**Hand-over after the visit to a machine-tending integrator**

They build cells that load castings into machine tools. They want a six-axis industrial robot arm on its own floor stand, without a controller. It would go into our catalogue for other integrators too: 1,500 a year.

- **Load and reach:** 60 kg, its centre of mass up to 100 mm ahead of the tool face and 100 mm off its axis. Wrist centre 2.05 m from the first axis.
- **Travel:** axis 1 ±180°, axis 2 −95° to +155°, axis 3 −180° to +75°, axis 4 ±400°, axis 5 ±120°, axis 6 ±400°.
- **Speed:** 175°/s on axes 1 to 3, 250°/s on 4 and 5, 360°/s on 6.
- **Repeatability:** 0.1 mm.
- **Access:** forearm and wrist pass a machine door 300 mm square, to 600 mm behind the tool face, with nothing outside to snag.
- **Tool face:** ISO 9409-1-100-6-M8.
- **Stand:** their conveyors fix the arm's mounting face at 560 mm above the floor. Foot within 700 mm square, on four M20 anchors at 490 mm centres.
- **Mass:** 700 kg complete, for their hoist.
- **Surroundings:** coolant and dust. Gear oil, motors and live contacts sealed to IP67.
- **Controller:** their cabinet drives the motors at 400 V, gives 24 V, and reads positions over RS-485.
- **Power failure:** the arm holds its pose and keeps its position count. Each axis can be freed by hand.
- **Service:** any motor is changed on site without taking the arm apart.
- **Cost:** €18,000 to make.

We have our own machining, gear cutting and assembly. Our suppliers cover plastics, forging, electronics, fabrication, extrusion, rubber, foundry work of all kinds, sheet metal, heat treatment, and catalogue drives and bearings.

The designer's answer:

## What 60 kg does at full stretch

The load weighs 589 N. Its centre lies 235 mm ahead of the wrist centre and 100 mm aside, so 255 mm away. I choose links of 175 mm (axis 1 to 2), 900 mm (lower arm), 175 mm (elbow rise) and 960 mm (forearm). The wrist centre then reaches 175 + 900 + √(175² + 960²) = 2,051 mm.

The worst case for axis 2 is the arm held level: 589 N × 2.13 m = 1,255 Nm from the load. I estimate another 1,580 Nm from the arm's own weight. That sum of about 2,835 Nm rules the layout.

## Keeping weight off the shoulder

| Choice | Option | At the brief's limits | Result |
|---|---|---|---|
| Wrist drives | Two motors at the wrist | Their cables would cross axis 4 and have to bear its ±400° | Rejected |
| | Motors behind the elbow, shafts through the forearm | Slim forearm without cables | Chosen |
| Axis 3 drive | Parallel rod from the shoulder | Meets dead centre within 180°; 255° is asked | Rejected |
| | Motor and reducer in the elbow | Full travel | Chosen |
| Lower arm | Iron | About 2.6 times aluminium's weight at the same walls; the spare 25 Nm allows 5.7 kg at mid-arm | Rejected |
| | Aluminium | Fits the torque by 1%, on an estimate | Chosen |
| Axis 4 gearing | A fourth hollow reducer | One more costly bought unit, for 240 Nm | Rejected |
| | Two spur stages, cut in-house | Leaves the centre free for the shafts | Chosen |

The forearm stays in ductile iron. The elbow's bearings hold it to a 90 mm journal and a slim tube, and iron is over twice as stiff as aluminium at the same size. At the journal, 90 mm outside and 70 mm inside, the load gives 589 N × 820 mm / 45,400 mm³ = 11 MPa. Even axis 3's peak of 2,556 Nm gives 56 MPa, against about 134 MPa notched fatigue strength. Stiffness decides here, not strength.

## Six axes: torque asked and given

Rated torque is motor torque × ratio × 0.87. Peak is twice that.

| Axis | Asked | Motor and ratio | Rated |
|---|---|---|---|
| 1 | To reach full speed in 1 s: 976 Nm for the load (320 kg·m² × 3.05 rad/s²) and about 800 Nm for the arm, within the peak | 13 Nm × 125 | 1,413 Nm |
| 2 | about 2,835 Nm | 24 Nm × 137 | 2,860 Nm |
| 3 | 725 Nm load + about 450 Nm arm | 9.8 Nm × 150 | 1,278 Nm |
| 4 | 150 Nm load | 4.6 Nm × 60 | 240 Nm |
| 5 | about 202 Nm: 138 Nm load, 59 Nm that axis 6 passes back through the cross shaft, and about 5 Nm for the wrist's own weight | 4.6 Nm × 55.8 | 223 Nm |
| 6 | 59 Nm load | 4.6 Nm × 55.8, current limited | 105 Nm |

Axes 1 to 3 use cycloidal reducers, whose own main bearings carry the joints. They must be ordered for the peaks of 2,826, 5,720 and 2,556 Nm. Axes 1 and 3 have hollow reducers for the harness, so their motors stand aside and drive through spur pairs of 22:110 and 36:72. Axis 2 is driven directly.

Twelve M10 screws hold reducer 3 to the lower arm. I estimate 3,100 Nm of friction there at their least preload, above the peak.

## Two drives through one forearm

Motors 5 and 6 turn two concentric shafts through 20:134 gears. The pinions' stalks are 18 mm thick, just below the tooth roots, so that the hob can run out. The outer is a 40 mm tube with a 26 mm bore; the inner is a 23 mm bar. In the wrist, 60:50 pairs turn two side shafts, each the pinion of a 5:50 hypoid set. The sets are bought at 260 Nm rated and 520 Nm peak, above the drive's 223 and 447. The right wheel tilts the wrist; the left one drives the flange through mitre gears.

Play is reduced where it counts. Axis 4's last wheel is a pair turned against each other, the wrist motors slide into mesh, and ground rings set the bevel meshes and bearing preload.

## A stand light enough for the hoist

The column is 380 mm square with 10 mm walls. Using the foot's 25 mm plate for the walls would add 4 × 20.6 kg and bring the total to 721 kg. At 6 kNm the 10 mm column tilts only 0.043 mrad.

## Pieces, materials and processes

| Pieces | Material | Process | What it asks of the shape |
|---|---|---|---|
| Pedestal | S235 plate | Cut, welded; top then faced | 30 mm raw top, 28 mm finished |
| Base, frame, forearm, tilt housing | Ductile iron | Sand cast, machined | Draft, cores, 3 mm stock |
| Lower arm, elbow housing, gear lid, fork, dome | Aluminium A356 | Sand cast, machined | The same; tight bearing seats |
| Spur gears, layshaft | 16MnCr5 | Turned, hobbed, case-hardened, ground | Run-out for the hob |
| Long shafts, trunnion, wheel hub | 42CrMo4 | Turned, hardened on seal tracks, ground | Separate ground tracks |
| Tool flange, cross shaft | 42CrMo4 | Turned, ground; flange hardened on its seal track | Shrink seats for the mitre gears |
| Cable sleeves, setting rings | C45 | Turned, ground; sleeves hardened on their seal tracks | Rings with flat faces, set to length |
| Connector box, roof, flat covers | DC01 sheet | Laser-cut; box bent and welded | 2 mm throughout |
| Rear and head covers | PC-ABS | Injection moulded | Even walls, draft |
| Dampers, oval plugs | NBR rubber | Compression moulded | Parted at foot or flange |

At 1,500 a year, sand casting suits these large cored bodies.

The main bought parts are the motors with brakes and resolvers, reducers, hypoid and mitre gears, bearings, seals, sockets, back-up battery and portable 24 V battery. Axes 4, 5 and 6 share one motor type.

## One harness, from the box to the elbow

The cores leave the connector box through a resin-filled gland and rise through axis 1 in a 55 mm sleeve bore. Those of motors 3 to 6 enter the lower arm at its hub and cross axis 3 through a 34 mm bore. A soft hose lets them twist. The forearm carries none.

The box holds the position board, its back-up battery, and six brake buttons.

The buttons need 24 V. A dead cabinet can't give it, and anyone caught by the arm would stay caught. So each robot comes with a portable 24 V battery of 5 Ah, with its own 5 A fuse, kept charged beside it. It isn't in the model yet. With the cabinet switched off, the battery's plug takes the place of the cabinet's on the power socket, and feeds the buttons only. The arm must be held first, because a freed axis sinks.

## Stops that allow the full travel

A fixed pin would stop axis 1 short of 180°. This one swings 45° each way before it holds. The loaded arm at full speed brings 1,776 Nm × 1.53 rad = 2,700 J; whether pin and lug bear that must be worked out. Rubber dampers on steel posts end axes 2 and 3. Axes 4 to 6 have no hard stops, so the controller must limit them.

## Building and servicing it

1. Weld, face and paint the pedestal.
2. Join frame, reducer 1 and base on a stand, then add motors 1 and 2 and the lower arm.
3. Build elbow, forearm and wrist on benches, and hoist them on.
4. Draw in the harness, fill the oil, and close the covers.
5. Bolt the robot to the pedestal with three M16 and fit the axis 1 stop.

Each motor is unplugged and drawn out, with its pinion on every axis but 2. Its brake goes with it, so the arm must be propped first. Motors 4 to 6 need their mesh set again.

## Check against the brief

| Target | Verdict |
|---|---|
| 60 kg, offset load | Axes 2 and 3 are to be tested: they have about 1% and 9% spare on an estimated arm weight. If the arm is heavier, their motors must grow. Met at axis 5: 4.6 Nm × 55.8 × 0.87 = 223 Nm, against about 202 Nm asked. First gears of 22:132 would give 200 Nm, about 1% too little |
| 2.05 m | Met: 2,051 mm |
| Travel | Met at the joints, with the stops of axes 1 to 3 outside the ranges asked; the harness's life in twist is to be tested |
| Speed | Met for each axis alone but axis 3. Its gears allow 4,400 rpm × 6 / 150 = 176°/s, but at 91 V per 1,000 rpm motor 3 then uses up the 400 V before it gives any torque. It needs a faster winding |
| 0.1 mm repeatability | Open: axis 5's play alone may give 0.15 mm; the rest is to be tested |
| 300 mm door, 600 mm deep | Met: 249 × 164 mm with the wrist level, 685 mm to the elbow; no cables on forearm or wrist |
| Tool face | Met: 125 mm flange, 63 mm recess, six M8 and an 8 mm dowel on 100 mm |
| Stand | Met: 560 mm high, 600 mm foot, anchors at 490 mm |
| 700 kg | To be weighed before release: 425 kg expected for the robot + 214 kg of pedestal = 639 kg |
| IP67 | To be tested, as are the PC-ABS covers in coolant; the open cable ways hold no live contacts. The connector box's four side screws enter inside its gasket and still need sealing washers |
| Controller | Met: 400 V, 24 V, RS-485 |
| Power failure | Pose not shown: the brakes must be ordered to hold 2,835 / 137 = 21 Nm at motor 2, 8 Nm at motor 3 and 4 Nm at the wrist motors. Otherwise met once the portable battery is added to the model: the back-up battery keeps the count, and the portable one feeds the six release buttons. All six brakes together draw 3.4 A, so it lasts 5 Ah / 3.4 A = 1.5 hours |
| Motor change | Met, with the arm propped |
| €18,000 | Not costed, and must be before release; served by in-house axis 4 gears and one shared wrist motor |

Weak spots still open:

- Axes 5 and 6 at full speed in the adverse sense ask 610°/s × 55.8 / 6 = 5,673 rpm of motor 6. The controller must slow such moves; if the integrator can't allow that, motor 6 must be faster.
- I estimate 2 minutes of arc of play at axis 5. That is 0.15 mm at the load's centre, over the 0.1 mm asked. Its gears must be set to under 1.3 minutes, or the integrator asked whether approaching precise points from one side will do.
- The lower arm's thick inner step may hold a shrinkage void. The first castings need X-raying there, and the mould a chill if one shows.
- Some milled edges have no drawn break and need filing before paint.

design.py (build123d, millimetres) builds the pieces and their assembly, and ends with product, the parts list, where each made piece names the folder of its shop programs. Its other words: bodies: what moves as one, the first standing still; joins: how the copies of a body hold; joints: a tree, each at 0 in the pose drawn; holds_by: the pair that keeps a setting, or hand, or load; stops: copies that meet at the end of a range; couples: gears, screws, belts and cables; order: each copy with the way it comes from, and how far; show: about six seconds of the product at work; stands: false if it is held, hung or bolted down; mounted: what a wall, door or bench holds; bends: pressed aside as the other moves; yearly: how many are made in a year; spec: the ratings, loads, sizes and flows of such a product; drives: what moves each axis; tools: tool points with their payload; harnesses: wires and cables with their ends, holds and runs, cut to length. Part 1 of 5:

FILE: design.py
"""Six-axis handling robot, 60 kg at 2.05 m, on its pedestal."""
import math
from collections import namedtuple
from functools import cache

from build123d import *


# Each link has its own frame: x forward, y to the robot's left, z up, with the arm in its zero pose.
X, Y, Z = Vector(1, 0, 0), Vector(0, 1, 0), Vector(0, 0, 1)

# ---------------------------------------------------------------- Skeleton
SHOULDER_X, SHOULDER_Z, LOWER_ARM, ELBOW_RISE, FOREARM, WRIST = 175, 495, 900, 175, 960, 135
POSE = {1: 0, 2: -39, 3: 63.5, 4: 0, 5: 84, 6: 0}
RANGE = {1: (-180, 180), 2: (-95, 155), 3: (-180, 75), 4: (-400, 400), 5: (-120, 120), 6: (-400, 400)}
SPEED = {1: 175, 2: 175, 3: 175, 4: 250, 5: 250, 6: 360}
PAYLOAD = 60

# ---------------------------------------------------------------- Fits and standard sizes
LEAD_IN, PRESS, LIGHT_PRESS, SLIP, STOCK, DRAFT = 0.5, 0.02, 0.011, 0.04, 3, 1
D15, D17, D20, D25, D30, D35 = (d + (PRESS if d > 30 else LIGHT_PRESS) for d in (15, 17, 20, 25, 30, 35))  # bearing seats, k5
HUB_PRESS, MITRE_PRESS, CLOSE, RUBBER_PRESS, END_FLOAT = 0.035, 0.045, 0.01, 0.2, 0.5
WARM_PRESS, DOME_PRESS, LAY_PRESS = 0.1, 0.06, 0.04  # for bearing cups in aluminium, which grows from them in service
TUBE_35 = 35 + LIGHT_PRESS  # the outer shaft's seats, for thin rings
H17, H20, H35 = (d - HUB_PRESS for d in (D17, D20, TUBE_35))  # bores of the gears that are shrunk on those seats, R6
PITCH = {3: 0.5, 4: 0.7, 5: 0.8, 6: 1, 8: 1.25, 10: 1.5, 12: 1.75, 16: 2}
CLEAR = {3: 3.4, 4: 4.5, 5: 5.5, 6: 6.6, 8: 9, 10: 11, 12: 13.5, 16: 18}
CAP_HEAD = {3: (5.5, 2.5), 4: (7, 3), 5: (8.5, 4), 6: (10, 5), 8: (13, 6), 10: (16, 8), 12: (18, 10), 16: (24, 14)}  # ISO 4762: head, key
BUTTON_HEAD = {3: (5.7, 1.65, 2), 4: (7.6, 2.2, 2.5), 5: (9.5, 2.75, 3), 6: (10.5, 3.3, 4), 8: (14, 4.4, 5)}  # ISO 7380: head, height, key
PLUG = {10: (1, 14, 3, 8), 16: (1.5, 21, 3, 12), 20: (1.5, 25, 4, 14), 36: (1.5, 42, 5, 16)}  # DIN 908: pitch, collar, its height, length
WASHERS = {"Shaft washer": ("DIN 6340 M8", 8.4, 23, 4), "Hub washer": ("ISO 7092 M12", 13, 20, 2), "Head washer": ("ISO 7092 M10", 10.5, 18, 1.6)}
KEYSEAT, KEY_HIGH = {4: 2.5, 5: 3, 6: 3.5, 8: 4, 10: 5}, {4: 4, 5: 5, 6: 6, 8: 7, 10: 8}  # DIN 6885: depth in the shaft, and height
Bearing = namedtuple("Bearing", "kind bore outside width grams cup clearance track", defaults=(0, "", 0))
BEARINGS = {
    "32918": Bearing("taper roller bearing", 90, 125, 23, 800, 18), "32007": Bearing("taper roller bearing", 35, 62, 18, 220, 14), "32005": Bearing("taper roller bearing", 25, 47, 15, 110, 11.5),
    "61907": Bearing("ball bearing", 35, 55, 10, 80, clearance="/C3"), "16004": Bearing("ball bearing", 20, 42, 8, 50, clearance="/C3"), "NA6903": Bearing("needle roller bearing", 17, 30, 23, 72, clearance="/C3"),
    "3002": Bearing("double-row angular contact ball bearing", 15, 32, 13, 44), "3303": Bearing("double-row angular contact ball bearing", 17, 47, 22.2, 180, clearance="/C3"),
    "NJ202": Bearing("cylindrical roller bearing", 15, 35, 11, 49, 11, "/C3", 19.3)}
CIRCLIP, CIRCLIP_GROOVE = (42, 1.75), (44.5, 1.85)  # DIN 472: bore and thickness, the groove's diameter and width
SEALS = {"Axis 1 seal": (65, 85, 10), "Axis 3 seal": (40, 52, 7), "Axis 4 seal": (100, 125, 12), "Axis 5 seal": (90, 110, 7), "Axis 6 seal": (45, 62, 7),
         "Outer shaft seal": (38, 50, 7), "Inner shaft seal": (22, 28, 4)}  # shaft, bore, width
O_RING_CORD, O_RING_GROOVE = 2.5, (3.2, 2)
EDGE_BREAK, CAST_BREAK = 0.4, STOCK + 1.5  # ground on the open edges of plate and sheet; cast round a face, so that 1.5 is left when that is milled
DIAMOND_LAND, DIAMOND_PLAY = 1, {6: 0.02, 8: 0.04}  # a diamond dowel only clocks: it gives way toward the pilot or round dowel that centres

# ---------------------------------------------------------------- Motors and reducers
Motor = namedtuple("Motor", "square corner length flange pilot circle screw shaft reach seat key torque grams")
MOTOR_1 = Motor(132, 25, 290, 38, 110, 150, 8, 22, 48, 20, 6, 13, 17000)
MOTOR_2 = Motor(166, 32, 265, 22, 130, 190, 10, 32, 58, 36, 10, 24, 26000)
MOTOR_3 = Motor(110, 20, 203, 13, 95, 130, 8, 19, 40, 20, 6, 9.8, 9400)
WRIST_MOTOR = Motor(84, 15, 185, 10, 70, 100, 6, 16, 15, 25, 0, 4.6, 4300)
MOTOR_PILOT, MOTOR_CAP, SOCKET_FROM_END, SOCKET_PITCH, RESOLVER_GRAMS = 3, 58, 34, 26, 120
# Motors 1 and 2 have their sockets under a cap. With its glands slackened it slides back along the cables, and stays on them when the motor is changed.
JACKETS, CAP_GRAMS = {MOTOR_1: (10.5, 7.5), MOTOR_2: (12, 7.5)}, {MOTOR_1: 600, MOTOR_2: 850}  # the power and the resolver cable's diameters
CAP_WALL, CAP_THREAD, CAP_SOCKET_X = 4, (5, 14), -46
# A reducer is measured from its output face; rings of screws are (thread, circle, count).
Reducer = namedtuple("Reducer", "output spigot body flange flange_from flange_to pilot length shaft shaft_to bore case_ring output_ring shaft_ring ratio grams")
REDUCER_1 = Reducer(210, 120, 245, 336, 33, 47, 290, 75, 110, 78, 70, (10, 314, 24), (12, 176, 12), (6, 92, 6), 25, 29000)
REDUCER_2 = Reducer(250, 140, 272, 336, 28, 52, 284, 115, 52, 148, 0, (12, 310, 16), (12, 204, 12), None, 137, 44000)
REDUCER_3 = Reducer(150, 70, 172, 210, 33, 47, 176, 63, 70, 66, 44, (8, 193, 12), (10, 124, 12), (4, 57, 6), 75, 12000)
SPIGOT, REDUCER_DOWEL = 5, 8
OUTPUT_PHASE = 15  # each output's dowel stands midway between two of its screws

# ---------------------------------------------------------------- Gearing
# A gear's play is its share of the backlash: ahead of a reducer, on fixed centres in the wrist, or in a mesh that is set at assembly.
PLAY, FINE_PLAY, SET_PLAY = 0.08, 0.03, 0.015
Gear = namedtuple("Gear", "module teeth shift play", defaults=(0, PLAY))
PINION_1, WHEEL_1 = Gear(2.5, 22, 0.3), Gear(2.5, 110, -0.3)
PINION_3, WHEEL_3 = Gear(1.5, 36), Gear(1.5, 72)
MOTOR_FLOAT = 0.4  # each wrist motor is slid into mesh before its screws are tightened
LAY_PINION, LAY_WHEEL = Gear(1, 14, 0.3, SET_PLAY), Gear(1, 140, -0.3, SET_PLAY)
MOTOR_PINION, SHAFT_WHEEL = Gear(1, 20, 0.3, SET_PLAY), Gear(1, 134, -0.3, SET_PLAY)
PINION_4, WHEEL_4 = Gear(1.5, 16, 0.3), Gear(1.5, 96, -0.3)  # two wheels, turned against each other to take up the play
SHAFT_GEAR, SIDE_GEAR = Gear(1.25, 60, 0, FINE_PLAY), Gear(1.25, 50, 0, FINE_PLAY)
HYPOID_PINION, HYPOID_WHEEL = Gear(2.72, 5), Gear(2.72, 50)
HYPOID_FACE, HYPOID_OFFSET, HYPOID_TORQUE = 18, 25, (260, 520)
MITRE, MITRE_TOE, MITRE_WEB, MITRE_BACK = Gear(3.5, 20, 0, SET_PLAY), 22, 26, 52

# ---------------------------------------------------------------- Pedestal
PEDESTAL, PLATE, TOP_THICK, TOP_PLATE, FOOT_PLATE, PLATE_CORNER = 560, 25, 28, 520, 600, 35
COLUMN, COLUMN_WALL, GUSSET, GUSSET_TOP, GUSSET_FOOT = 380, 10, 20, 60, 105
ANCHOR_PITCH, ANCHOR_HOLE, VENT = 490, 22, 60

# ---------------------------------------------------------------- Base and connector box
BASE_R, BASE_UNDER, BASE_TOP, BASE_CEILING, BASE_WALL, BASE_HATCH = 236, 12, 150, 124, 10, 230
FOOT_ANGLES, FOOT_BOLT_R, FOOT_R, FOOT_WIDE, FOOT_HIGH, FOOT_POCKET = (0, 124, -124), 240, 275, 80, 38, 56
REAR_X, REAR_HALF, REAR_TOP, REAR_BLOCK, NECK_X = -260, 157, 182, 194, -284
BOX_X, BOX_HALF, BOX_BOTTOM, BOX_TOP, VISOR, SHEET = -362, 152, 25, 175, 26, 2
GASKET, SQUEEZED, BOX_LIP, CLINCH_HOLE = 3, 2, 19, 5.4
BOX_SCREW_X, BOX_SCREW_Z, ROOF_SCREW_Y = -272, (45, 152), (-110, 110)
POWER_SOCKET, POWER_WINDOW, POWER_SCREWS = (68, 138), (78, 38), 100
LINK_SOCKET, LINK_HOLE, BOND_SCREW = (-118, 84), 20, (-118, 44)
BLANKS, BLANK_Z, BLANK_SIZE, BLANK_SCREWS, BLANK_WINDOW = (66, -42), 68, (100, 66), (60, 54), (78, 38)
BUTTONS, BUTTON_PITCH, BUTTON_HOLE = (-80, 134), (44, 28), 7
BRAKE_BOARD, BRAKE_POSTS = (120, 60), (44, 50)
MEASURING_BOARD, MEASURING_AT = (70, 210), (-319, -41)
MEASURING_POSTS = [(x, y) for x in (-18, 18) for y in (-95, 95)] + [(-8.5, y) for y in (43, -3, -49)]  # three stand by the plugs
BOARD, STANDOFF = 1.6, 10
STOP_X, STOP_PIN, STOP_PIN_LONG, STOP_BLOCK, STOP_BLOCK_X, STOP_BLOCK_Z = 245, 24, 60, (138, 84, 22), 201, 148
BASE_RIBS, GAUGE_SEAT = (45, 72, 99, 128), Vector(-50, 216, 134)  # the seat takes the levelling gauge, and is plugged in service

# ---------------------------------------------------------------- Frame
DRUM_R, DECK, CHAMBER_TOP, RING_R, RING_FLOOR, MOTOR_2_Y = 172, 275, 254, 178, 32, 60
LUG_X, LUG_BOTTOM, LUG_TOP = -252, 188, 313
PORT_BORE, PORT_Y = 36, 70
PINION_POCKET = (224, 252)  # floor and roof; the floor keeps the oil from two of the reducer's screws
CABLE_PORT, LIFTING_EYE, CABLE_SLOT = (24, 385), [(30, 622, 14), (18, 598, 7)], [(-220, 236, 9), (-220, 246, 9)]

# ---------------------------------------------------------------- Lower arm
ARM_FACE, ARM_INSIDE, ARM_PARTING, ARM_OUTSIDE, ARM_TAPER, ARM_WALL = -112, -92, -152, -215, 1.5, 13
HUB_R, HEAD_R, WAIST = 150, 98, (517, 200, 400)
HUB_FLOOR, HUB_RIM, HUB_OPENING, HEAD_SEAT, HEAD_FLOOR, HEAD_RIM, HEAD_OPENING = -138, -217, 232, -135, -151, -191, 146
OVALS, OVAL, OVAL_PAD = (437, 637), (56, 96), 300
DAMPERS = {end: [Vector(x, ARM_FACE, z) for x in (-52, 52)] for end, z in (("Shoulder", 212), ("Elbow", 752))}
DAMPER_R, SHOULDER_DAMPER, ELBOW_DAMPER = 36, 44, 22

# ---------------------------------------------------------------- Elbow
CHEEK_Y, CHEEK_INSIDE, CHEEK_R, MOTOR_3_Y, CHAMBER_3_Y = -88, -62, 106, -30, -50
RIM_X, LID, GEARBOX_FLOOR, GEARBOX_FRONT, NOSE_X, NOSE_R, GEAR_ROOM_R = 140, 20, 238, 264, 410, 79, 77
MOTOR_ANGLE, LAYSHAFT_ANGLE = {3: 18, 4: 45, 5: 112, 6: -16}, 48
WHEEL_X, WHEEL_WIDE, INNER_BEARING_X, FRONT_BEARING_X = {4: 144, 6: 161, 5: 174}, {4: 14, 6: 10, 5: 10}, 179, 372
COVER_WALL, COVER_EDGE, COVER_BLEND, COVER_DRAFT, COVER_BACK, SCALLOP_R, SCALLOP_RISE = 3.5, 12, 2, 0.7, -130, 8, 0.1
NOTCH_Y, NOTCH_Z, SHUT_OFF = CHEEK_INSIDE + 4, CHEEK_R + 11, 3  # the cover's notch for the cheek; the mould shuts on its upper edge
COVER_RIM = [(-88, -86, 14), (156, -86, 14), (200, -42, 14), (200, 178, 14), (186, 216, -20), (186, 332, 14), (158, 352, 14), (-62, 352, 14), (-88, 326, 14)]
# The rear cover's facets: a point on each, and the way it looks.
COVER_UPPER = [((140, 168, 0), (-0.025, 1, 0)), ((140, -88, 0), (-0.02, -1, 0)), ((140, 0, 352), (-0.02, 0, 1)), ((140, 0, 80), (-0.15, 0, -1)),
               ((-110, 0, 245), (-1, 0, 0.33)), ((-110, 0, 245), (-1, 0, -0.1)), ((140, 168, 338), (-0.04, 1, 1)), ((140, -88, 326), (-0.06, -1, 1)),
               ((-110, 142, 245), (-1, 1.05, 0.33)), ((-110, 142, 245), (-1, 1.05, -0.1)), ((-100, 0, 145), (-1, 0, -0.9))]
COVER_LOWER = [((140, 182, 0), (-0.025, 1, 0)), ((140, -86, 0), (-0.02, -1, 0)), ((140, 0, -86), (-0.1, 0, -1)), ((140, 0, 216), (-0.45, 0, 1)),
               ((-68, 0, -64), (-1, 0, -0.13)), ((140, 182, -60), (-0.22, 1, -1))]
COVER_SKIRTS = [[((140, y, 0), (-0.3, 1, 0)), ((140, 0, high), (-0.2, 0, 1)), ((140, 0, low), (-0.2, 0, -1)), ((140, 120, 0), (0, -1, 0)), ((40, 0, 0), (-1, 0, 0))]
                for y, low, high in ((186, 190, 334), (200, -46, 178))]
COVER_SCREWS = [(176, 304), (176, 238), (190, 140), (190, -10), (115, -77), (5, -77), (-30, 342)]
COVER_HOLE = 6  # for M5, with room for the scatter of the moulding's shrinkage

# ---------------------------------------------------------------- Forearm and wrist
JOURNAL_X, TUBE_ROOT, TUBE_NECK, FLARE_X, WRIST_FACE = 230, 57, 49, 650, 765
FORK_HALF, FORK_HIGH, FORK_BEVEL, FORK_GAP, FORK_THROAT, FORK_R, FORK_SIDE = 104, 69, (32, 24), 43, -118, 82, 90
POCKET_X, WHEEL_ROOM, WHEEL_FLOOR, WRIST_COVER_RING, DOME_Y, DOME_R = -150, 140, 51.5, (4, 150, 8), 140, 38
WRIST_SCREWS, WRIST_GRIP = (26, 53), 40
TILT_HALF, TILT_R, TILT_NOSE, TILT_FACE, TILT_BORE = 41, 50, 96, 102, 72
TRUNNION_RING, WHEEL_6_RING, CAP_RING, KEEPER_RING = (5, 81, 16), (6, 58, 10), (5, 84, 4), (5, 57, 4)
FLANGE, FLANGE_THICK, FLANGE_RECESS, FLANGE_RING = 125, 14, 63, (8, 100, 6)  # ISO 9409-1-100-6-M8
ZERO_MARK = (3, 5)  # a hole on each side of every joint; a gauge with two pins enters the pair at the axis's zero

# ---------------------------------------------------------------- Sizes that follow
DRUM_Z = BASE_TOP + REDUCER_1.flange_to
RING_Y = ARM_FACE + REDUCER_2.flange_to
FORK_REAR = WRIST_FACE - FOREARM
LID_X = RIM_X - LID
BOX_INSIDE, BOX_END = BOX_X + SHEET, REAR_X - SQUEEZED


def centres(a, b):
    return a.module * (a.teeth + b.teeth) / 2


def tip(gear):
    return round(gear.module * (gear.teeth + 2 + 2 * gear.shift), 2)


def polar(r, angle, about=(0, 0)):
    return about[0] + r * math.cos(math.radians(angle)), about[1] + r * math.sin(math.radians(angle))


MOTOR_1_X = -centres(PINION_1, WHEEL_1)
MOTOR_3_AT = polar(centres(PINION_3, WHEEL_3), MOTOR_ANGLE[3])
AXIS_4 = (0, ELBOW_RISE)
LAYSHAFT_AT, LAY_BEARING = polar(centres(PINION_4, WHEEL_4), LAYSHAFT_ANGLE, AXIS_4), BEARINGS["NJ202"]
MOTOR_AT = {4: polar(centres(LAY_PINION, LAY_WHEEL), MOTOR_ANGLE[4], LAYSHAFT_AT)} | {n: polar(centres(MOTOR_PINION, SHAFT_WHEEL), MOTOR_ANGLE[n], AXIS_4) for n in (5, 6)}
SIDE_RISE = math.degrees(math.asin(HYPOID_OFFSET / centres(SHAFT_GEAR, SIDE_GEAR)))
SIDE_ANGLE = {5: 180 - SIDE_RISE, 6: SIDE_RISE}
SIDE_AT = {n: polar(centres(SHAFT_GEAR, SIDE_GEAR), angle) for n, angle in SIDE_ANGLE.items()}


# ================================================================ Features
def facing(way, at=(0, 0, 0)):
    """The plane through a point that looks along an axis."""
    return Plane(at, x_dir=Y if abs(way.X) > 0.5 else X, z_dir=way)


def along(way, at=(0, 0, 0), turn=0):
    return facing(way, at).location * Rot(0, 0, turn)


def ring(way, at, screws, phase=0, without=()):
    """The points of a ring of screws (thread, circle, count)."""
    _, circle, count = screws
    return [facing(way, at).from_local_coords(polar(circle / 2, phase + 360 * k / count)) for k in range(count) if k not in without]


def grid(size, about=(0, 0)):
    return [(about[0] + u * size[0] / 2, about[1] + v * size[1] / 2) for u, v in ((1, 1), (-1, 1), (-1, -1), (1, -1))]


def motor_screws(motor, way, at):
    return ring(way, at, (motor.screw, motor.circle, 4), 45)


def corners(points):
    """The circles that round the corners (u, v, radius) of an anticlockwise polygon; a hollow corner has a negative radius."""
    circles = []
    for before, (u, v, r), after in zip(points[-1:] + points[:-1], points, points[1:] + points[:1]):
        a, b = (Vector(u, v) - Vector(*before[:2])).normalized(), (Vector(*after[:2]) - Vector(u, v)).normalized()
        centre = Vector(u, v) + Z.cross(a + b) * (r / (1 + a.dot(b)))
        circles.append((centre.X, centre.Y, r))
    return circles


def oblong(u0, v0, u1, v1, r):
    return corners([(u0, v0, r), (u1, v0, r), (u1, v1, r), (u0, v1, r)])


def belt(circles, inset=0):
    """The face inside a belt laid anticlockwise round circles (u, v, radius)."""
    wheels = [(Vector(u, v), r - inset) for u, v, r in circles]
    if len(wheels) == 1:
        return Face(Wire.make_circle(wheels[0][1], Plane(wheels[0][0])))
    spans = []
    for (a, ra), (b, rb) in zip(wheels, wheels[1:] + wheels[:1]):
        way, lean = (b - a).normalized(), (ra - rb) / (b - a).length
        out = way * lean + way.cross(Z) * math.sqrt(1 - lean * lean)
        spans.append((a + out * ra, b + out * rb))
    edges = []
    for (a, b), (c, _) in zip(spans, spans[1:] + spans[:1]):
        edges += [Edge.make_line(a, b), Edge.make_tangent_arc(b, b - a, c)]
    return Face(Wire(edges))


def lofted(sections, edges=(0, 0), ruled=True):
    """A solid through faces, with the edges of the first and the last rounded."""
    with BuildPart() as body:
        loft(sections, ruled=ruled)
        for section, radius in zip((sections[0], sections[-1]), edges):
            if radius:
                fillet(min(body.faces(), key=lambda f: (f.center() - section.center()).length).edges(), radius)
    return body.part


def stack(way, circles, levels, edges=(0, 0)):
    """An outline carried through levels (place on the axis, inset). Outlines are (y, z) about X, (x, z) about Y and (x, y) about Z."""
    return lofted([facing(-Y if way == Y else way, way * at) * belt(circles, inset) for at, inset in levels], edges)


def slab(way, circles, low, high, parting=0, edges=(0, 0), draft=DRAFT):
    """An outline drawn from low to high, with draft away from the parting."""
    widest = min(max(parting, low), high)
    return stack(way, circles, [(at, abs(at - widest) * math.tan(math.radians(draft))) for at in sorted({low, widest, high})], edges)


def revolved(points, place=Location(), rounds=None):
    """A section (radius, height) turned about z; rounds: the radius at some of its corners, by their number."""
    with BuildPart() as body:
        with BuildSketch(Plane.XZ) as section:
            Polygon(*points, align=None)
            for k, radius in (rounds or {}).items():
                fillet(section.vertices().sort_by_distance((*points[k], 0))[0], radius)
        revolve(axis=Axis.Z)
    return body.part.moved(place)


def rod(way, at, d, length):
    return Solid.make_cylinder(d / 2, length, facing(way, at))


def block(low, high):
    return Solid.make_box(*(b - a for a, b in zip(low, high)), Plane(low))


# A machined feature starts at its points and goes in against "way"; "above" is the stock over them.
Cut = namedtuple("Cut", "kind name way points d depth above cored pitch fit", defaults=(0, 0, 0, False))


def faced(name, way, points, d, cored=0, above=STOCK + 2):
    return Cut("seat", name, way, [Vector(p) for p in points], d, 0, above, cored)


def seat(name, way, points, d, depth, cored=0, fit=True):
    return Cut("seat", name, way, [Vector(p) for p in points], d, depth, 0, cored, fit=fit)


def flat(name, way, a, b, above=STOCK + 2, cutter=18):
    return Cut("flat", name, way, [Vector(a), Vector(b)], cutter, 0, above)


def drilled(name, way, points, d, depth, fit=False):
    return Cut("drill", name, way, [Vector(p) for p in points], d, depth, fit=fit)


def tapped(name, way, points, d, depth, pitch=None):
    return Cut("tap", name, way, [Vector(p) for p in points], d, depth, pitch=pitch or PITCH[d])


def zero_mark(way, *at):
    return drilled("zero mark", way, [Vector(at) + way], *ZERO_MARK)


def output_dowel(reducer):
    return X * reducer.output_ring[1] / 2


def case_dowel(reducer):
    _, circle, count = reducer.case_ring
    return Vector(*polar(circle / 2, 270 + 180 / count), reducer.flange_to)


def dowel_hole(way, at, place=Location()):
    return drilled("reducer dowel", way, [(place * Pos(at)).position], REDUCER_DOWEL, 11, fit=True)


def counterbored(points, thread, sunk, through):
    return [drilled("screws", Z, points, CLEAR[thread], through + 1), seat("screw heads", Z, points, CAP_HEAD[thread][0] + 1, sunk, CLEAR[thread], fit=False)]


def tap_drill(cut):
    """Diameter and depth of the hole under a thread."""
    return round(cut.d - cut.pitch + 0.01, 1), cut.depth + 2 * cut.pitch


def point_length(d):
    return 0.3 * d if d <= 25 else 0


def cutters(cut):
    """The room that a machined feature takes."""
    r = cut.d / 2
    if cut.kind == "flat":
        face = facing(cut.way, cut.points[0])
        u, v, _ = face.to_local_coords(cut.points[1])
        return [Solid.extrude(face * belt(oblong(min(u, 0), min(v, 0), max(u, 0), max(v, 0), r)), cut.way * cut.above)]
    if cut.kind == "slot":
        face = facing(cut.way, cut.points[0])
        u, v, _ = face.to_local_coords(cut.points[1])
        return [Solid.extrude(face * belt([(0, 0, r), (u, v, r)]), cut.way * cut.above)]
    if cut.kind == "seat":
        wall = [(r, -LEAD_IN), (r + LEAD_IN, 0)] if cut.fit else [(r, cut.above)]
        section = [(0, -cut.depth), (r, -cut.depth), *wall, (0, cut.above)]
    elif cut.kind == "drill":
        step = [(r - 0.25, -cut.depth)] * (cut.fit and cut.d > 13)
        section = [(0, -cut.depth - point_length(cut.d - 0.5 * len(step))), *step, (r, -cut.depth), (r, 0), (0, 0)]
    else:
        core, deep = tap_drill(cut)
        section = [(0, -deep - point_length(core)), (core / 2, -deep), (core / 2, -cut.depth), (r, -cut.depth), (r, 0), (0, 0)]
    tool = revolved(section)
    return [tool.moved(along(cut.way, p)) for p in cut.points]


def machine(cuts):
    for cut in cuts:
        add(cutters(cut), mode=Mode.SUBTRACT)


# A turned piece: its outside and inside as (diameter, height), its teeth as (gear, from, to), the diameters that are ground, its keyway, its holes and its groove (smaller diameter, middle, width, depth).
Turned = namedtuple("Turned", "outside inside teeth ground keyway cuts groove", defaults=((), None, (), 0, (), None))


def steps(*lands, start=0):
    """A stepped contour from lands (diameter, length)."""
    points = []
    for d, length in lands:
        points += [(d, start), (d, start + length)]
        start += length
    return points


def contour(points, side):
    """An outside (side 1) or inside (side -1) contour as (radius, height), with a lead-in on each square edge."""
    line = [(d / 2, z) for d, z in points]
    ends = [(line[0][0] - 9 * side, line[0][1]), *line, (line[-1][0] - 9 * side, line[-1][1])]
    out = []
    for (r0, z0), (r, z), (r1, z1) in zip(ends, ends[1:], ends[2:]):
        if r and z0 == z and r1 == r and (r - r0) * side > LEAD_IN:
            out += [(r - side * LEAD_IN, z), (r, z + LEAD_IN)]
        elif r and z1 == z and r0 == r and (r - r1) * side > LEAD_IN:
            out += [(r, z - LEAD_IN), (r - side * LEAD_IN, z)]
        else:
            out.append((r, z))
    return out


def half_tooth(gear, r):
    """Half the angle that an involute tooth of 20 degrees takes at radius r."""
    pressure = math.radians(20)
    base = gear.module * gear.teeth / 2 * math.cos(pressure)
    here = math.acos(min(base / r, 1))
    return (math.pi / 2 + 2 * gear.shift * math.tan(pressure) - gear.play / gear.module) / gear.teeth + math.tan(pressure) - pressure - math.tan(here) + here


@cache
def tooth_gaps(gear):
    """What lies outside a spur gear's teeth; one tooth stands on +x."""
    top, root = tip(gear) / 2 + 0.1, gear.module * (gear.teeth / 2 - 1.25 + gear.shift)
    foot = max(root, gear.module * gear.teeth / 2 * math.cos(math.radians(20)))
    spot = lambda k, side, r: polar(r, 360 * k / gear.teeth + side * math.degrees(half_tooth(gear, r)))
    edges = []
    for k in range(gear.teeth):
        for side in (-1, 1):
            edges.append(Edge.make_three_point_arc(*(spot(k, side, r) for r in (foot, (foot + top) / 2, top))))
            if foot > root:
                edges.append(Edge.make_line(spot(k, side, root), spot(k, side, foot)))
        edges += [Edge.make_line(spot(k, -1, top), spot(k, 1, top)), Edge.make_line(spot(k, 1, root), spot(k + 1, -1, root))]
    return Face(Wire.make_circle(top + 2), [Wire(edges)])


def keyway_top(bore, width):
    return round(bore / 2 + KEY_HIGH[width] - KEYSEAT[width] + 0.3, 1)


def turned(piece, marks=()):
    """Blank, teeth, keyway and holes of a piece that is round about z."""
    inside = piece.inside or [(0, piece.outside[0][1]), (0, piece.outside[-1][1])]
    with BuildPart() as part:
        add(revolved(contour(piece.outside, 1) + contour(inside, -1)[::-1]))
        if piece.teeth:
            gear, start, end = piece.teeth
            extrude(tooth_gaps(gear).moved(Pos(0, 0, start)), end - start, dir=Z, mode=Mode.SUBTRACT)
        if piece.keyway:
            top = keyway_top(min(d for d, _ in inside), piece.keyway)
            add(block((0, -piece.keyway / 2, inside[0][1]), (top, piece.keyway / 2, inside[-1][1])), mode=Mode.SUBTRACT)
        if piece.groove:
            d, middle, wide, deep = piece.groove
            add(tube(d, d + 2 * deep, wide, middle - wide / 2), mode=Mode.SUBTRACT)
        machine([*piece.cuts, *marks])
    return part.part


def keyseat(d, middle, width, length):
    floor = d / 2 - KEYSEAT[width]
    return Cut("slot", "keyseat", X, [Vector(floor, 0, middle + way * (length - width) / 2) for way in (-1, 1)], width - PRESS, 0, KEYSEAT[width] + 0.5)  # P9


def plate(outline, thickness, holes=(), windows=()):
    """Flat sheet with round holes (diameter, points) and windows."""
    with BuildPart() as part:
        with BuildSketch():
            add(outline)
            for d, points in holes:
                with Locations(*points):
                    Circle(d / 2, mode=Mode.SUBTRACT)
            for window in windows:
                add(window, mode=Mode.SUBTRACT)
        extrude(amount=thickness)
    return part.part


def panel(size, radius, about=(0, 0)):
    return belt(oblong(*grid(size, about)[2], *grid(size, about)[0], radius))


# ================================================================ Pedestal
FOOT_BOLTS = [polar(FOOT_BOLT_R, angle) for angle in FOOT_ANGLES]
COLUMN_HIGH = PEDESTAL - PLATE - TOP_THICK
GUIDE_SLEEVE = Turned(steps((25 - SLIP, 14)), steps((18, 14)))
FOOT_PLATE_CUTS = [drilled("anchors", Z, [(*p, PLATE) for p in grid((ANCHOR_PITCH, ANCHOR_PITCH))], ANCHOR_HOLE, PLATE + 1)]
# The top is faced after welding, but for an island under the base, by which it is screwed down
RAW_TOP, ISLAND, ISLAND_SCREWS = 30, 130, grid((220, 220))
TOP_PLATE_FACING = [drilled("fixture screws", Z, [(*p, RAW_TOP) for p in ISLAND_SCREWS], CLEAR[6], RAW_TOP + 1),
                    *[flat("mounting face", Z, (side * 345, side * far, TOP_THICK), (side * x, side * y, TOP_THICK), RAW_TOP - TOP_THICK, 80)
                      for side in (1, -1) for x, y, far in ((-345, ISLAND, 275), (ISLAND, -180, 180))]]
TOP_PLATE_CUTS = [tapped("base bolts", Z, [(*p, TOP_THICK) for p in FOOT_BOLTS], 16, TOP_THICK + 4), drilled("guide sleeves", Z, [(*p, TOP_THICK) for p in FOOT_BOLTS[1:]], 25, 6.5, fit=True)]


def clipped_square(size):
    with BuildSketch() as sketch:
        Rectangle(size, size)
        chamfer(sketch.vertices(), PLATE_CORNER)
    return sketch.sketch


def foot_plate_blank():
    return plate(clipped_square(FOOT_PLATE), PLATE, [(VENT, [(0, 0)])])


def make_foot_plate():
    with BuildPart() as part:
        add(foot_plate_blank())
        chamfer([edge for face in part.faces().filter_by(Plane.XY) for edge in face.outer_wire().edges()], EDGE_BREAK)
        machine(FOOT_PLATE_CUTS)
    return part.part


def make_top_plate():
    with BuildPart() as part:
        extrude(clipped_square(TOP_PLATE), RAW_TOP)
        machine(TOP_PLATE_FACING)
        chamfer([edge for face in part.faces().filter_by(Plane.XY).sort_by(Axis.Z)[:2] for edge in face.outer_wire().edges()], EDGE_BREAK)
        machine(TOP_PLATE_CUTS)
    return part.part


COLUMN_WALL_OUTLINE = Rectangle(COLUMN - COLUMN_WALL, COLUMN_HIGH, align=Align.MIN).face()
GUSSET_OUTLINE = Polygon((0, 0), (GUSSET_FOOT, 0), (GUSSET_TOP, COLUMN_HIGH), (0, COLUMN_HIGH), align=None).face()


def make_column_wall():
    with BuildPart() as part:
        extrude(COLUMN_WALL_OUTLINE, COLUMN_WALL)
        chamfer(part.edges().filter_by(Axis.Y).sort_by_distance((0, 0, 0))[0], EDGE_BREAK)
    return part.part


def make_gusset():
    with BuildPart() as part:
        extrude(GUSSET_OUTLINE, GUSSET)
        chamfer(part.faces().sort_by(Axis.X)[-1].edges().filter_by(Plane.XY), EDGE_BREAK)
    return part.part


# ================================================================ Base
OUTPUT_1_SCREWS = ring(-Z, (0, 0, BASE_CEILING), REDUCER_1.output_ring, OUTPUT_PHASE)
SLEEVE_1_RING, HATCH_RING, HATCH_Z, DRAIN = (5, 88, 3), (5, 250, 6), 8, 6
STOP_SCREWS, STOP_HALF, STOP_CHEEK = [(192, y) for y in (-24, 24)], STOP_BLOCK[1] / 2, 18
BOX_SIDE, NECK_PLAY = BOX_HALF - SHEET, 0.5  # on each side, for the bends' scatter and the paint
NECK_HALF, NECK_BOTTOM = BOX_SIDE - NECK_PLAY, BOX_BOTTOM + SHEET
# A cast wall shuts the connector box off from the base. The harness passes it in a gland that is filled with resin
GLAND_AT, GLAND_THREAD, GLAND_LONG, GLAND_HEX, GLAND_BORE = Vector(-200, 0, 66), (36, 1.5), 14, (41, 16), 22.5
BULKHEAD_X = GLAND_AT.X - 2
BASE_TIE_X, TIE_BRIDGE = -150, 26
EARTH_BAR, EARTH_BAR_AT, EARTH_BAR_SCREWS = (9, 96, 9), Vector(NECK_X + 4, 142.5, 102), [(0, -42, 0), (0, 42, 0)]
BASE_CUTS = [
    faced("feet", -Z, [(*polar(FOOT_BOLT_R - 8, angle), 0) for angle in FOOT_ANGLES], 116),
    faced("hatch rim", -Z, [(0, 0, HATCH_Z)], 280, BASE_HATCH - 8),
    tapped("hatch screws", -Z, ring(-Z, (0, 0, HATCH_Z), HATCH_RING), 5, 10),
    faced("ceiling", -Z, [(0, 0, BASE_CEILING)], 212, 58),
    drilled("reducer screws", -Z, OUTPUT_1_SCREWS, CLEAR[12], 31),
    tapped("sleeve screws", -Z, ring(-Z, (0, 0, BASE_CEILING), SLEEVE_1_RING), 5, 12),
    drilled("base bolts", -Z, [(*p, 0) for p in FOOT_BOLTS], CLEAR[16], FOOT_HIGH + 5),
    seat("guide sleeves", -Z, [(*p, 0) for p in FOOT_BOLTS[1:]], 25, 9, 18),
    faced("reducer face", Z, [(0, 0, BASE_TOP)], 236, 58),
    seat("reducer pilot", Z, [(0, 0, BASE_TOP)], REDUCER_1.spigot, SPIGOT + 1, 58),
    seat("sleeve bore", Z, [(0, 0, BASE_TOP - SPIGOT - 1)], REDUCER_1.bore + 1, 22, 58, fit=False),
    dowel_hole(Z, output_dowel(REDUCER_1) + Z * BASE_TOP),
    faced("bolt seats", Z, [(*p, FOOT_HIGH) for p in FOOT_BOLTS], 38, 18),
    faced("gauge seat", Z, [GAUGE_SEAT], 28, above=10),
    tapped("gauge thread", Z, [GAUGE_SEAT], 16, 15, PLUG[16][0]),
    flat("stop channel", Z, (120, -STOP_HALF - SLIP, STOP_BLOCK_Z), (232, STOP_HALF + SLIP, STOP_BLOCK_Z), STOP_CHEEK + 2),
    tapped("stop screws", Z, [(*p, STOP_BLOCK_Z) for p in STOP_SCREWS], 12, 21),
    flat("neck end", -X, (NECK_X + 4, -225, -12), (NECK_X + 4, 185, 205), 8, 50),
    *[flat("neck side", -X, (REAR_X, side * NECK_HALF, -8), (REAR_X, side * (NECK_HALF + 22), REAR_TOP + 14), 28) for side in (-1, 1)],
    tapped("earth bar screws", -X, [facing(-X, EARTH_BAR_AT).from_local_coords(p) for p in EARTH_BAR_SCREWS], 5, 13),
    faced("gland seat", -X, [GLAND_AT], 50),
    tapped("gland", -X, [GLAND_AT], GLAND_THREAD[0], GLAND_LONG + 3, GLAND_THREAD[1]),
    flat("neck top", -X, (REAR_X, -170, BOX_TOP), (REAR_X, 170, BOX_TOP + 22), 28),
    flat("neck bottom", -X, (REAR_X, -170, NECK_BOTTOM - 26), (REAR_X, 170, NECK_BOTTOM + 1), 28)]
BASE_SIDE_HOLES = [
    *[tapped("box screws", Y * side, [(BOX_SCREW_X, side * NECK_HALF, z) for z in BOX_SCREW_Z], 5, 10) for side in (-1, 1)],
    tapped("roof screws", Z, [(BOX_SCREW_X, y, BOX_TOP) for y in ROOF_SCREW_Y], 5, 10),
    zero_mark(-Y, 0, 2 - BASE_R, 80)]


@cache
def base_outside():
    half, under = FOOT_WIDE / 2, BASE_UNDER
    foot = lofted([Pos(0, 0, z) * belt(oblong(190 + lean, -half + lean, r - lean, half - lean, 10)) for z, r, lean in ((-STOCK, FOOT_R, 0.5), (under, FOOT_R, 0), (44, FOOT_R, 1), (136, 226, 4))], (0, 3))
    pocket = slab(Z, [(FOOT_BOLT_R - 6, 0, FOOT_POCKET / 2), (FOOT_R + 30, 0, FOOT_POCKET / 2)], FOOT_HIGH + 2, 170, 170, (5, 0))
    with BuildPart() as body:
        add(revolved([(0, under), (BASE_R, under), (BASE_R - 3, 108), (BASE_R - 24, 141), (110, 146), (0, 146)], rounds={2: 60, 3: 14}))
        add(slab(Z, [(0, 0, 113)], 140, BASE_TOP + STOCK, draft=8))
        add(slab(Z, [(0, 0, 138)], HATCH_Z - STOCK, under + 1, under + 1, draft=8))
        add(slab(Z, oblong(NECK_X, -REAR_HALF, -130, REAR_HALF, 12), under, 100, edges=(0, 6), draft=1.2))
        add(lofted([Pos(0, 0, z) * belt(oblong(NECK_X - 1 + lean, -REAR_HALF - 1 + lean, x, REAR_HALF + 1 - lean, 8)) for z, x, lean in ((under, -165, 0), (REAR_TOP, -196, 3))], (0, 4)))
        add(slab(Z, oblong(131, -STOP_HALF - 20, 215, STOP_HALF + 20, 12), 110, STOP_BLOCK_Z + STOP_CHEEK, edges=(0, 3)))  # its cheeks take the stop's side force
        for side in (-1, 1):
            add(slab(Z, [(-150, side * 176, 24), (-205, side * 150, 12)], under, 42, edges=(0, 5), draft=3))
            add(slab(Z, [(x, side * 141, 14) for x in (-243, -225)], 2, under + 1, under + 1, draft=3))
            add([slab(Z, [(x, 0, 11) for x in (132, 196)], 130, BASE_TOP - 1, edges=(0, 2), draft=8).rotate(Axis.Z, side * angle) for angle in BASE_RIBS])
        add(slab(Z, oblong(-224, 16, -201, 58, 4), REAR_TOP - 4, REAR_BLOCK, edges=(0, 2), draft=3))
        add(slab(Z, [(GAUGE_SEAT.X, GAUGE_SEAT.Y, 13.5)], under, GAUGE_SEAT.Z + STOCK))
        add([foot.rotate(Axis.Z, angle) for angle in FOOT_ANGLES])
        add([pocket.rotate(Axis.Z, angle) for angle in FOOT_ANGLES], mode=Mode.SUBTRACT)
    return body.part


def tie_bridge():
    with BuildPart() as bridge:
        with BuildSketch(Plane.XZ):
            add(belt(oblong(-22, -8, 22, TIE_BRIDGE, 6)))
            with Locations((0, 9.5)):
                Circle(9, mode=Mode.SUBTRACT)
        extrude(amount=6, both=True)
    return bridge.part


@cache
def base_room():
    floor, r = BASE_UNDER + BASE_WALL, BASE_R - BASE_WALL
    section = [(0, -20), (BASE_HATCH / 2, -20), (BASE_HATCH / 2, floor), (r, floor), (r - 3, 104), (r - 20, 128), (112, 131), (100, BASE_CEILING - STOCK), (29, BASE_CEILING - STOCK), (29, 175), (0, 175)]
    with BuildPart() as room:
        add(revolved(section, rounds={3: 8, 4: 30, 5: 8}))
        add([slab(Z, [(212, 0, FOOT_WIDE / 2), (300, 0, FOOT_WIDE / 2)], 0, 150, draft=0).rotate(Axis.Z, angle) for angle in FOOT_ANGLES], mode=Mode.SUBTRACT)
        add(slab(X, oblong(-135, 38, 135, 116, 12), BULKHEAD_X, -150, draft=0))
        split(bisect_by=Plane.YZ.offset(BULKHEAD_X + BASE_WALL))
        add(slab(X, [(GLAND_AT.Y, GLAND_AT.Z, 29)], GLAND_AT.X, GLAND_AT.X + GLAND_LONG, GLAND_AT.X, draft=8), mode=Mode.SUBTRACT)
        add(lofted([facing(X, X * x) * belt(oblong(-135, 38, 135, top, 12)) for x, top in ((NECK_X - 25, 160), (-222, 160), (BULKHEAD_X, 126))]))
        add([tie_bridge().moved(Pos(BASE_TIE_X, 0, floor)), rod(-Z, GAUGE_SEAT, 30, 30)], mode=Mode.SUBTRACT)
    return room.part


def casting(outside, room, cuts):
    with BuildPart() as part:
        add(outside)
        add(room, mode=Mode.SUBTRACT)
        machine(cuts)
    return part.part


def make_base():
    return casting(base_outside(), base_room(), BASE_CUTS + BASE_SIDE_HOLES)


def make_base_hatch():
    return plate(belt([(0, 0, 134)]), SHEET, [(CLEAR[5], ring(Z, (0, 0, 0), HATCH_RING)), (DRAIN, [(0, 0)])])


BUTTON_PLACES = [(BUTTONS[0] + i * BUTTON_PITCH[0], BUTTONS[1] + j * BUTTON_PITCH[1] / 2) for j in (1, -1) for i in (1, 0, -1)]
PANEL_SCREWS = [p for y in BLANKS for p in grid(BLANK_SCREWS, (y, BLANK_Z))] + [(POWER_SOCKET[0] + side * POWER_SCREWS / 2, POWER_SOCKET[1]) for side in (-1, 1)]
BATTERY_SCREW, EARTH_SCREW = (-336, 104), (-300, 134)
PANEL_HOLES = [(LINK_HOLE + 0.2, [LINK_SOCKET]), (BUTTON_HOLE, BUTTON_PLACES), (CLINCH_HOLE, [*PANEL_SCREWS, BOND_SCREW]), (4.2, grid(BRAKE_POSTS, BUTTONS))]
FLOOR_POSTS = [(MEASURING_AT[0] + x, MEASURING_AT[1] + y) for x, y in MEASURING_POSTS]
FLOOR_HOLES = [(4.2, FLOOR_POSTS), (CLINCH_HOLE, [BATTERY_SCREW, EARTH_SCREW])]
LIP_SCREWS = [(BOX_X + BOX_LIP - 7.5, y) for y in ROOF_SCREW_Y]
BEND, RELIEF, SEAM = 2 * SHEET, 0.5, 0.2


def panel_windows():
    return [panel(POWER_WINDOW, 3, POWER_SOCKET), *[panel(BLANK_WINDOW, 3, (y, BLANK_Z)) for y in BLANKS]]


def make_connector_box():  # its corner seams are welded shut; the welds aren't drawn
    flats, inside = BOX_X + BEND + RELIEF, BOX_SIDE - SEAM
    with BuildPart() as box:
        with BuildSketch(Plane.XY.offset(BOX_BOTTOM + BEND)):
            add(belt(oblong(BOX_X, -BOX_HALF, 0, BOX_HALF, BEND)))
            add(belt(oblong(BOX_X, -BOX_HALF, 0, BOX_HALF, BEND), SHEET), mode=Mode.SUBTRACT)
        extrude(amount=BOX_TOP - BOX_BOTTOM - 2 * BEND)
        with BuildSketch(Plane.XZ):
            add(belt(oblong(BOX_X, BOX_BOTTOM, 0, BOX_TOP, BEND)))
            add(belt(oblong(BOX_X, BOX_BOTTOM, 0, BOX_TOP, BEND), SHEET), mode=Mode.SUBTRACT)
        extrude(amount=BOX_HALF - BEND - RELIEF, both=True)
        split(bisect_by=Plane.YZ.offset(flats), keep=Keep.BOTTOM)
        add([block((flats, y, BOX_BOTTOM), (BOX_END, y + SHEET, BOX_TOP)) for y in (-BOX_HALF, BOX_SIDE)])
        add([block((flats, -inside, z), (x, inside, z + SHEET)) for x, z in ((BOX_END, BOX_BOTTOM), (BOX_X + BOX_LIP, BOX_TOP - SHEET))])
        add([rod(-Z, (*p, BOX_TOP), CLINCH_HOLE, SHEET) for p in LIP_SCREWS], mode=Mode.SUBTRACT)
        with BuildSketch(Plane.YZ.offset(BOX_X)):
            add(panel_windows())
            for d, points in PANEL_HOLES:
                with Locations(*points):
                    Circle(d / 2)
        extrude(amount=SHEET, mode=Mode.SUBTRACT)
        with BuildSketch(Plane.XY.offset(BOX_BOTTOM)):
            for d, points in FLOOR_HOLES:
                with Locations(*points):
                    Circle(d / 2)
        extrude(amount=SHEET, mode=Mode.SUBTRACT)
        add([rod(Y, (BOX_SCREW_X, -BOX_HALF, z), CLEAR[5], 2 * BOX_HALF) for z in BOX_SCREW_Z], mode=Mode.SUBTRACT)
        lengthwise, across = box.edges().filter_by(Axis.X).filter_by(lambda edge: edge.length > BOX_LIP).group_by(Axis.Y), box.edges().filter_by(Axis.Y).group_by(Axis.X)
        chamfer(lengthwise[0] + lengthwise[-1] + across[-1].group_by(Axis.Z)[0], EDGE_BREAK)
    return box.part


ROOF = (BOX_END - BOX_X + VISOR, 2 * BOX_HALF)
ROOF_X = BOX_X - VISOR + ROOF[0] / 2
ROOF_HOLES = [(CLEAR[5], [(BOX_SCREW_X - ROOF_X, y) for y in ROOF_SCREW_Y]), (CLEAR[4], [(x - ROOF_X, y) for x, y in LIP_SCREWS])]


def box_roof_blank():
    return plate(panel(ROOF, 5), SHEET, ROOF_HOLES)


def make_box_roof():
    with BuildPart() as roof:
        add(box_roof_blank())
        chamfer([edge for face in roof.faces().filter_by(Plane.XY) for edge in face.outer_wire().edges()], EDGE_BREAK)
    return roof.part


def make_blank_plate():
    return plate(panel(BLANK_SIZE, 8), SHEET, [(CLEAR[4], grid(BLANK_SCREWS))])


def make_roof_gasket():
    return plate(belt(oblong(BOX_X - ROOF_X, -BOX_HALF, BOX_END - 1 - ROOF_X, BOX_HALF, BEND)), GASKET, ROOF_HOLES,
                 [belt(oblong(BOX_X + BOX_LIP - ROOF_X, 10 - BOX_HALF, NECK_X - ROOF_X, BOX_HALF - 10, BEND))])


def make_neck_gasket():
    return plate(belt(oblong(-REAR_HALF, NECK_BOTTOM - 7, REAR_HALF, REAR_TOP, BEND)), GASKET, windows=[belt(oblong(-NECK_HALF, NECK_BOTTOM, NECK_HALF, BOX_TOP, RELIEF))])


def make_plate_gasket():
    return plate(panel(BLANK_SIZE, 8), GASKET, [(CLEAR[4], grid(BLANK_SCREWS))], [panel(BLANK_WINDOW, 3)])


# The stop pin swings in its slot, so that axis 1 passes 180 degrees each way before the pin stops it; two foam buffers set it upright again
STOP_PIVOT, PIVOT, STOP_SLOT, STOP_SWING, STOP_BUFFER = Vector(STOP_X - STOP_BLOCK_X, 0, 10), (10, 50), 29, 45, (16, 18, 15)
STOP_BLOCK_CUTS = [
    flat("pin slot", Z, (STOP_PIVOT.X - STOP_PIN / 2 - 0.3, -STOP_SLOT, -1), (STOP_PIVOT.X + STOP_PIN / 2 + 0.3, STOP_SLOT, -1), STOP_BLOCK[2] + 2, 10),
    drilled("screws", Z, [(x - STOP_BLOCK_X, y, STOP_BLOCK[2]) for x, y in STOP_SCREWS], CLEAR[12], STOP_BLOCK[2] + 1),
    seat("screw heads", Z, [(x - STOP_BLOCK_X, y, STOP_BLOCK[2]) for x, y in STOP_SCREWS], 20, 10, CLEAR[12], fit=False)]
STOP_BLOCK_PIVOT = drilled("pivot", X, [(STOP_BLOCK[0] / 2, 0, STOP_PIVOT.Z)], PIVOT[0], PIVOT[1] + 4, fit=True)
STOP_PIN_SHAPE = Turned(steps((STOP_PIN, STOP_PIN_LONG), start=-10), cuts=[drilled("pivot", X, [(STOP_PIN / 2, 0, 0)], PIVOT[0] + 0.3, STOP_PIN + 3)])


def make_stop_block():
    with BuildPart() as part:
        extrude(panel(STOP_BLOCK[:2], 10), STOP_BLOCK[2])
        machine([*STOP_BLOCK_CUTS, STOP_BLOCK_PIVOT])
    return part.part


def make_stop_pin():
    return turned(STOP_PIN_SHAPE)


def make_guide_sleeve():
    return turned(GUIDE_SLEEVE)


# ================================================================ Frame
def shoulder(y):
    return Vector(SHOULDER_X, y, SHOULDER_Z)


CASE_1_SCREWS = ring(-Z, (0, 0, DRUM_Z), REDUCER_1.case_ring, without=(12,))
CASE_2_SCREWS = ring(-Y, shoulder(RING_Y), REDUCER_2.case_ring)
MOTOR_1_SCREWS = motor_screws(MOTOR_1, Z, (MOTOR_1_X, 0, DECK))
MOTOR_2_SCREWS = motor_screws(MOTOR_2, Y, shoulder(MOTOR_2_Y))
RING_PLUGS = [facing(-Y, shoulder(MOTOR_2_Y)).from_local_coords(polar(120, angle)) for angle in (88, 183)]
RING_DRAIN, DRUM_PLUG, RING_BOSS = Vector(196, MOTOR_2_Y, 372), Vector(0, DRUM_R, 238), Vector(62, MOTOR_2_Y - 4, 598)
STAY, STAY_D, STAY_LONG = Vector(CABLE_PORT[0] - 24, 68, CABLE_PORT[1]), 10, 80
FRAME_STOPS = [(-52, 365, 30, 386), (142, 262, 178, 302)]
DRUM_DRAIN, PORT_SCREWS = Vector(-20, DRUM_R - 4, 214), [Vector(-8, 56, z) for z in (322, 424)]

# Axis 1 is filled through the deck until the level hole spills: the oil then covers two thirds of the teeth, with 13 of air above it
FILLER, LEVEL_PLUG = Vector(-60, -112, DECK - 3), Vector(-30, 6 - DRUM_R, 245)
BRACKET_Z, BRACKET_SCREWS = DECK + 4, [(52, -112), (52, -136)]
FRAME_CUTS = [
    faced("reducer 1 face", -Z, [(0, 0, DRUM_Z)], 2 * DRUM_R + 8, 280, 13),
    seat("reducer 1 pilot", -Z, [(0, 0, DRUM_Z)], REDUCER_1.pilot, 7, 280),
    seat("gear room", -Z, [(0, 0, DRUM_Z + 7)], 286, CHAMBER_TOP - DRUM_Z - 7, 280, fit=False),
    faced("seal face", -Z, [(0, 0, CHAMBER_TOP)], 110, 72),
    seat("seal seat", -Z, [(0, 0, CHAMBER_TOP)], 85, 10, 72),
    tapped("reducer 1 screws", -Z, CASE_1_SCREWS, 10, 18.5),
    dowel_hole(-Z, case_dowel(REDUCER_1) + Z * BASE_TOP),
    flat("motor 1 face", Z, (MOTOR_1_X - 68, -90, DECK), (MOTOR_1_X + 76, 90, DECK), 8),
    seat("motor 1 pilot", Z, [(MOTOR_1_X, 0, DECK)], MOTOR_1.pilot, MOTOR_PILOT + 1),
    seat("pinion room", Z, [(MOTOR_1_X, 0, DECK - 4)], 66, 21, fit=False),
    flat("bracket pad", Z, (28, -160, BRACKET_Z), (76, -88, BRACKET_Z)),
    tapped("motor 1 screws", Z, MOTOR_1_SCREWS, 8, 14),
    tapped("bracket screws", Z, [(*p, BRACKET_Z) for p in BRACKET_SCREWS], 6, 12),
    faced("filler seat", Z, [FILLER], 24),
    tapped("filler", Z, [FILLER], 16, 21, PLUG[16][0]),
    faced("reducer 2 face", -Y, [shoulder(RING_Y)], 2 * RING_R + 6, 276),
    seat("reducer 2 pilot", -Y, [shoulder(RING_Y)], REDUCER_2.pilot, 10, 276),
    seat("motor 2 pilot", -Y, [shoulder(RING_FLOOR)], MOTOR_2.pilot, MOTOR_2_Y - RING_FLOOR + 1, 90),
    tapped("reducer 2 screws", -Y, CASE_2_SCREWS, 12, 24),
    dowel_hole(-Y, case_dowel(REDUCER_2), along(Y, shoulder(ARM_FACE))),
    faced("level plug seat", -Y, [LEVEL_PLUG], 18, above=7),
    tapped("level plug", -Y, [LEVEL_PLUG], 10, 30, PLUG[10][0]),
    faced("motor 2 face", Y, [shoulder(MOTOR_2_Y)], 312, 90, 11),
    faced("equipment boss", Y, [RING_BOSS], 32),
    faced("inspection plug seat", Y, [DRUM_PLUG], 40),
    tapped("motor 2 screws", Y, MOTOR_2_SCREWS, 10, 16),
    tapped("equipment thread", Y, [RING_BOSS], 10, 14),
    faced("stay seat", Y, [STAY], 18),
    tapped("cable stay", Y, [STAY], 6, 12),
    tapped("oil plugs", Y, RING_PLUGS, 10, 32, PLUG[10][0]),
    tapped("oil drain", Y, [RING_DRAIN], 36, 36, PLUG[36][0]),
    faced("gear room drain seat", Y, [DRUM_DRAIN], 24),
    tapped("gear room drain", Y, [DRUM_DRAIN], 16, 30, PLUG[16][0]),
    faced("screw seats", Y, PORT_SCREWS, 18),
    tapped("clamp threads", Y, PORT_SCREWS, 6, 13.5),
    tapped("inspection plug", Y, [DRUM_PLUG], 20, 33, PLUG[20][0])]
FRAME_MARKS = [zero_mark(-Y, 0, -DRUM_R, 235), zero_mark(X, SHOULDER_X + RING_R - 1, -30, SHOULDER_Z)]


@cache
def frame_outside():
    back, under = RING_Y - STOCK, DRUM_Z - STOCK
    housing = [(0, back), (RING_R - 2 - CAST_BREAK, back), (RING_R - 2, back + CAST_BREAK), (RING_R, 0), (RING_R - 6, 26), (160, 36), (157, 52), (143, 52), (139, 44), (128, 44),
               (122, MOTOR_2_Y + STOCK), (0, MOTOR_2_Y + STOCK)]
    with BuildPart() as body:
        add(revolved([(0, under), (DRUM_R - CAST_BREAK, under), (DRUM_R, under + CAST_BREAK), (DRUM_R, DECK + 4), (0, DECK + 4)], rounds={3: 22}))
        add(slab(Y, oblong(-200, 150, 200, DECK + 1, 10), -200, 200), mode=Mode.INTERSECT)
        add(slab(Y, corners([(-86, 202, 8), (-86, DECK + 5, 6), (-240, DECK + 5, 6), (-240, 222, 12), (-200, 202, 20)]), -74, 74, edges=(4, 4)))
        add(lofted([facing(-Y, Y * y) * belt(oblong(LUG_X + lean, low, LUG_X + 17 - lean, high, 5))
                    for y, low, high, lean in ((-37, 232, LUG_TOP - 4, 1), (-12, LUG_BOTTOM + 1, LUG_TOP - 1, 0.3), (0, LUG_BOTTOM, LUG_TOP, 0), (12, LUG_BOTTOM + 1, LUG_TOP - 1, 0.3), (37, 232, LUG_TOP - 4, 1))]))
        add(slab(Y, corners([(-56, 258, 14), (236, 258, 60), (300, 400, 20), (100, 500, 20), (-56, 452, 20)]), -56, 50, edges=(10, 10)))
        add(stack(Y, oblong(-52, 200, 150, 305, 34), [(36, 0), (50, 1), (53, 14), (61, 24), (77, 32)]))  # the blend from the column to the deck
        add(slab(Y, corners([(-6, 430, 14), (170, 500, 14), (170, 680, 14), (-6, 650, 24)]), -20, 20, edges=(6, 6), draft=3))
        add(stack(Y, LIFTING_EYE, [(-24, -4), (0, 0), (24, -4)]), mode=Mode.SUBTRACT)
        add(revolved(housing, along(Y, shoulder(0)), {4: 12, 5: 6, 6: 5, 7: 4, 8: 3, 9: 4}))
        add(slab(Y, oblong(-20, 306, 92, 436, 14), 30, 57, edges=(0, 4), draft=3))
        for at, r in ((RING_DRAIN, 28), (RING_BOSS, 14), *((p, 14) for p in RING_PLUGS)):
            add(slab(Y, [(at.X, at.Z, r)], 20, at.Y + 2, draft=2))
        add([slab(Y, [(*CABLE_PORT, 33)], 40, PORT_Y, edges=(0, 5), draft=4), slab(Y, [(62, 336, 27)], 40, 67, edges=(0, 4), draft=4), slab(Y, [(185, 660, 7)], 20, 46, edges=(0, 3), draft=4)])
        add(slab(Y, oblong(LUG_X + 3, LUG_TOP - 10, LUG_X + 14, LUG_TOP + 12, 4), -9, 9, edges=(2, 2)))
        add(slab(Y, [(0, DRUM_PLUG.Z, 18)], 150, DRUM_PLUG.Y + 2, draft=3))
        add([slab(Y, oblong(*stop, 5), -92, -50, edges=(3, 0)) for stop in FRAME_STOPS])
        add(slab(Y, oblong(36, 250, 68, BRACKET_Z + 4, 4), -150, -50))
    return body.part


@cache
def frame_room():
    with BuildPart() as room:
        add(revolved([(0, 170), (141, 170), (141, CHAMBER_TOP + 1), (56, CHAMBER_TOP + 1), (52, CHAMBER_TOP - STOCK), (36, CHAMBER_TOP - STOCK), (36, 300), (0, 300)]))
        add(revolved([(0, RING_Y - 25), (139, RING_Y - 25), (139, RING_FLOOR), (45, RING_FLOOR), (45, MOTOR_2_Y + 25), (0, MOTOR_2_Y + 25)], along(Y, shoulder(0)), {2: 6}))
        add(slab(Y, corners([(-44, 284, 10), (140, 284, 8), (140, 310, 8), (44, 364, 12), (-44, 364, 12)]), -80, 38, -80, (0, 6)))
        add([rod(Y, (CABLE_PORT[0], 0, CABLE_PORT[1]), PORT_BORE, 90), slab(Y, [(*CABLE_PORT, 22), (0, 340, 34)], -40, 36, draft=0)])
        add(slab(Y, CABLE_SLOT, -95, 95, draft=0))
        add(slab(Y, corners([(120, 285, 8), (205, 285, 20), (246, 346, 12), (70, 342, 8)]), -26, 34, edges=(5, 5)))
        add(slab(Y, corners([(-42, 350, 10), (20, 350, 10), (16, 456, 10), (-42, 440, 10)]), -26, 34, edges=(5, 5)))
        add(slab(Z, [(MOTOR_1_X + 1, y, 35) for y in (-14, 14)], *PINION_POCKET, draft=0))
    return room.part


def make_frame():
    return casting(frame_outside(), frame_room(), FRAME_CUTS + FRAME_MARKS)


# ================================================================ Lower arm
OUTPUT_2_SCREWS = ring(-Y, (0, HUB_FLOOR, 0), REDUCER_2.output_ring, OUTPUT_PHASE)
OUTPUT_3_SCREWS = ring(-Y, (0, HEAD_FLOOR, LOWER_ARM), REDUCER_3.output_ring, OUTPUT_PHASE)
HUB_COVER_RING, HEAD_COVER_RING, SLEEVE_3_RING = (5, 248, 6), (5, 162, 4), (4, 58, 4)
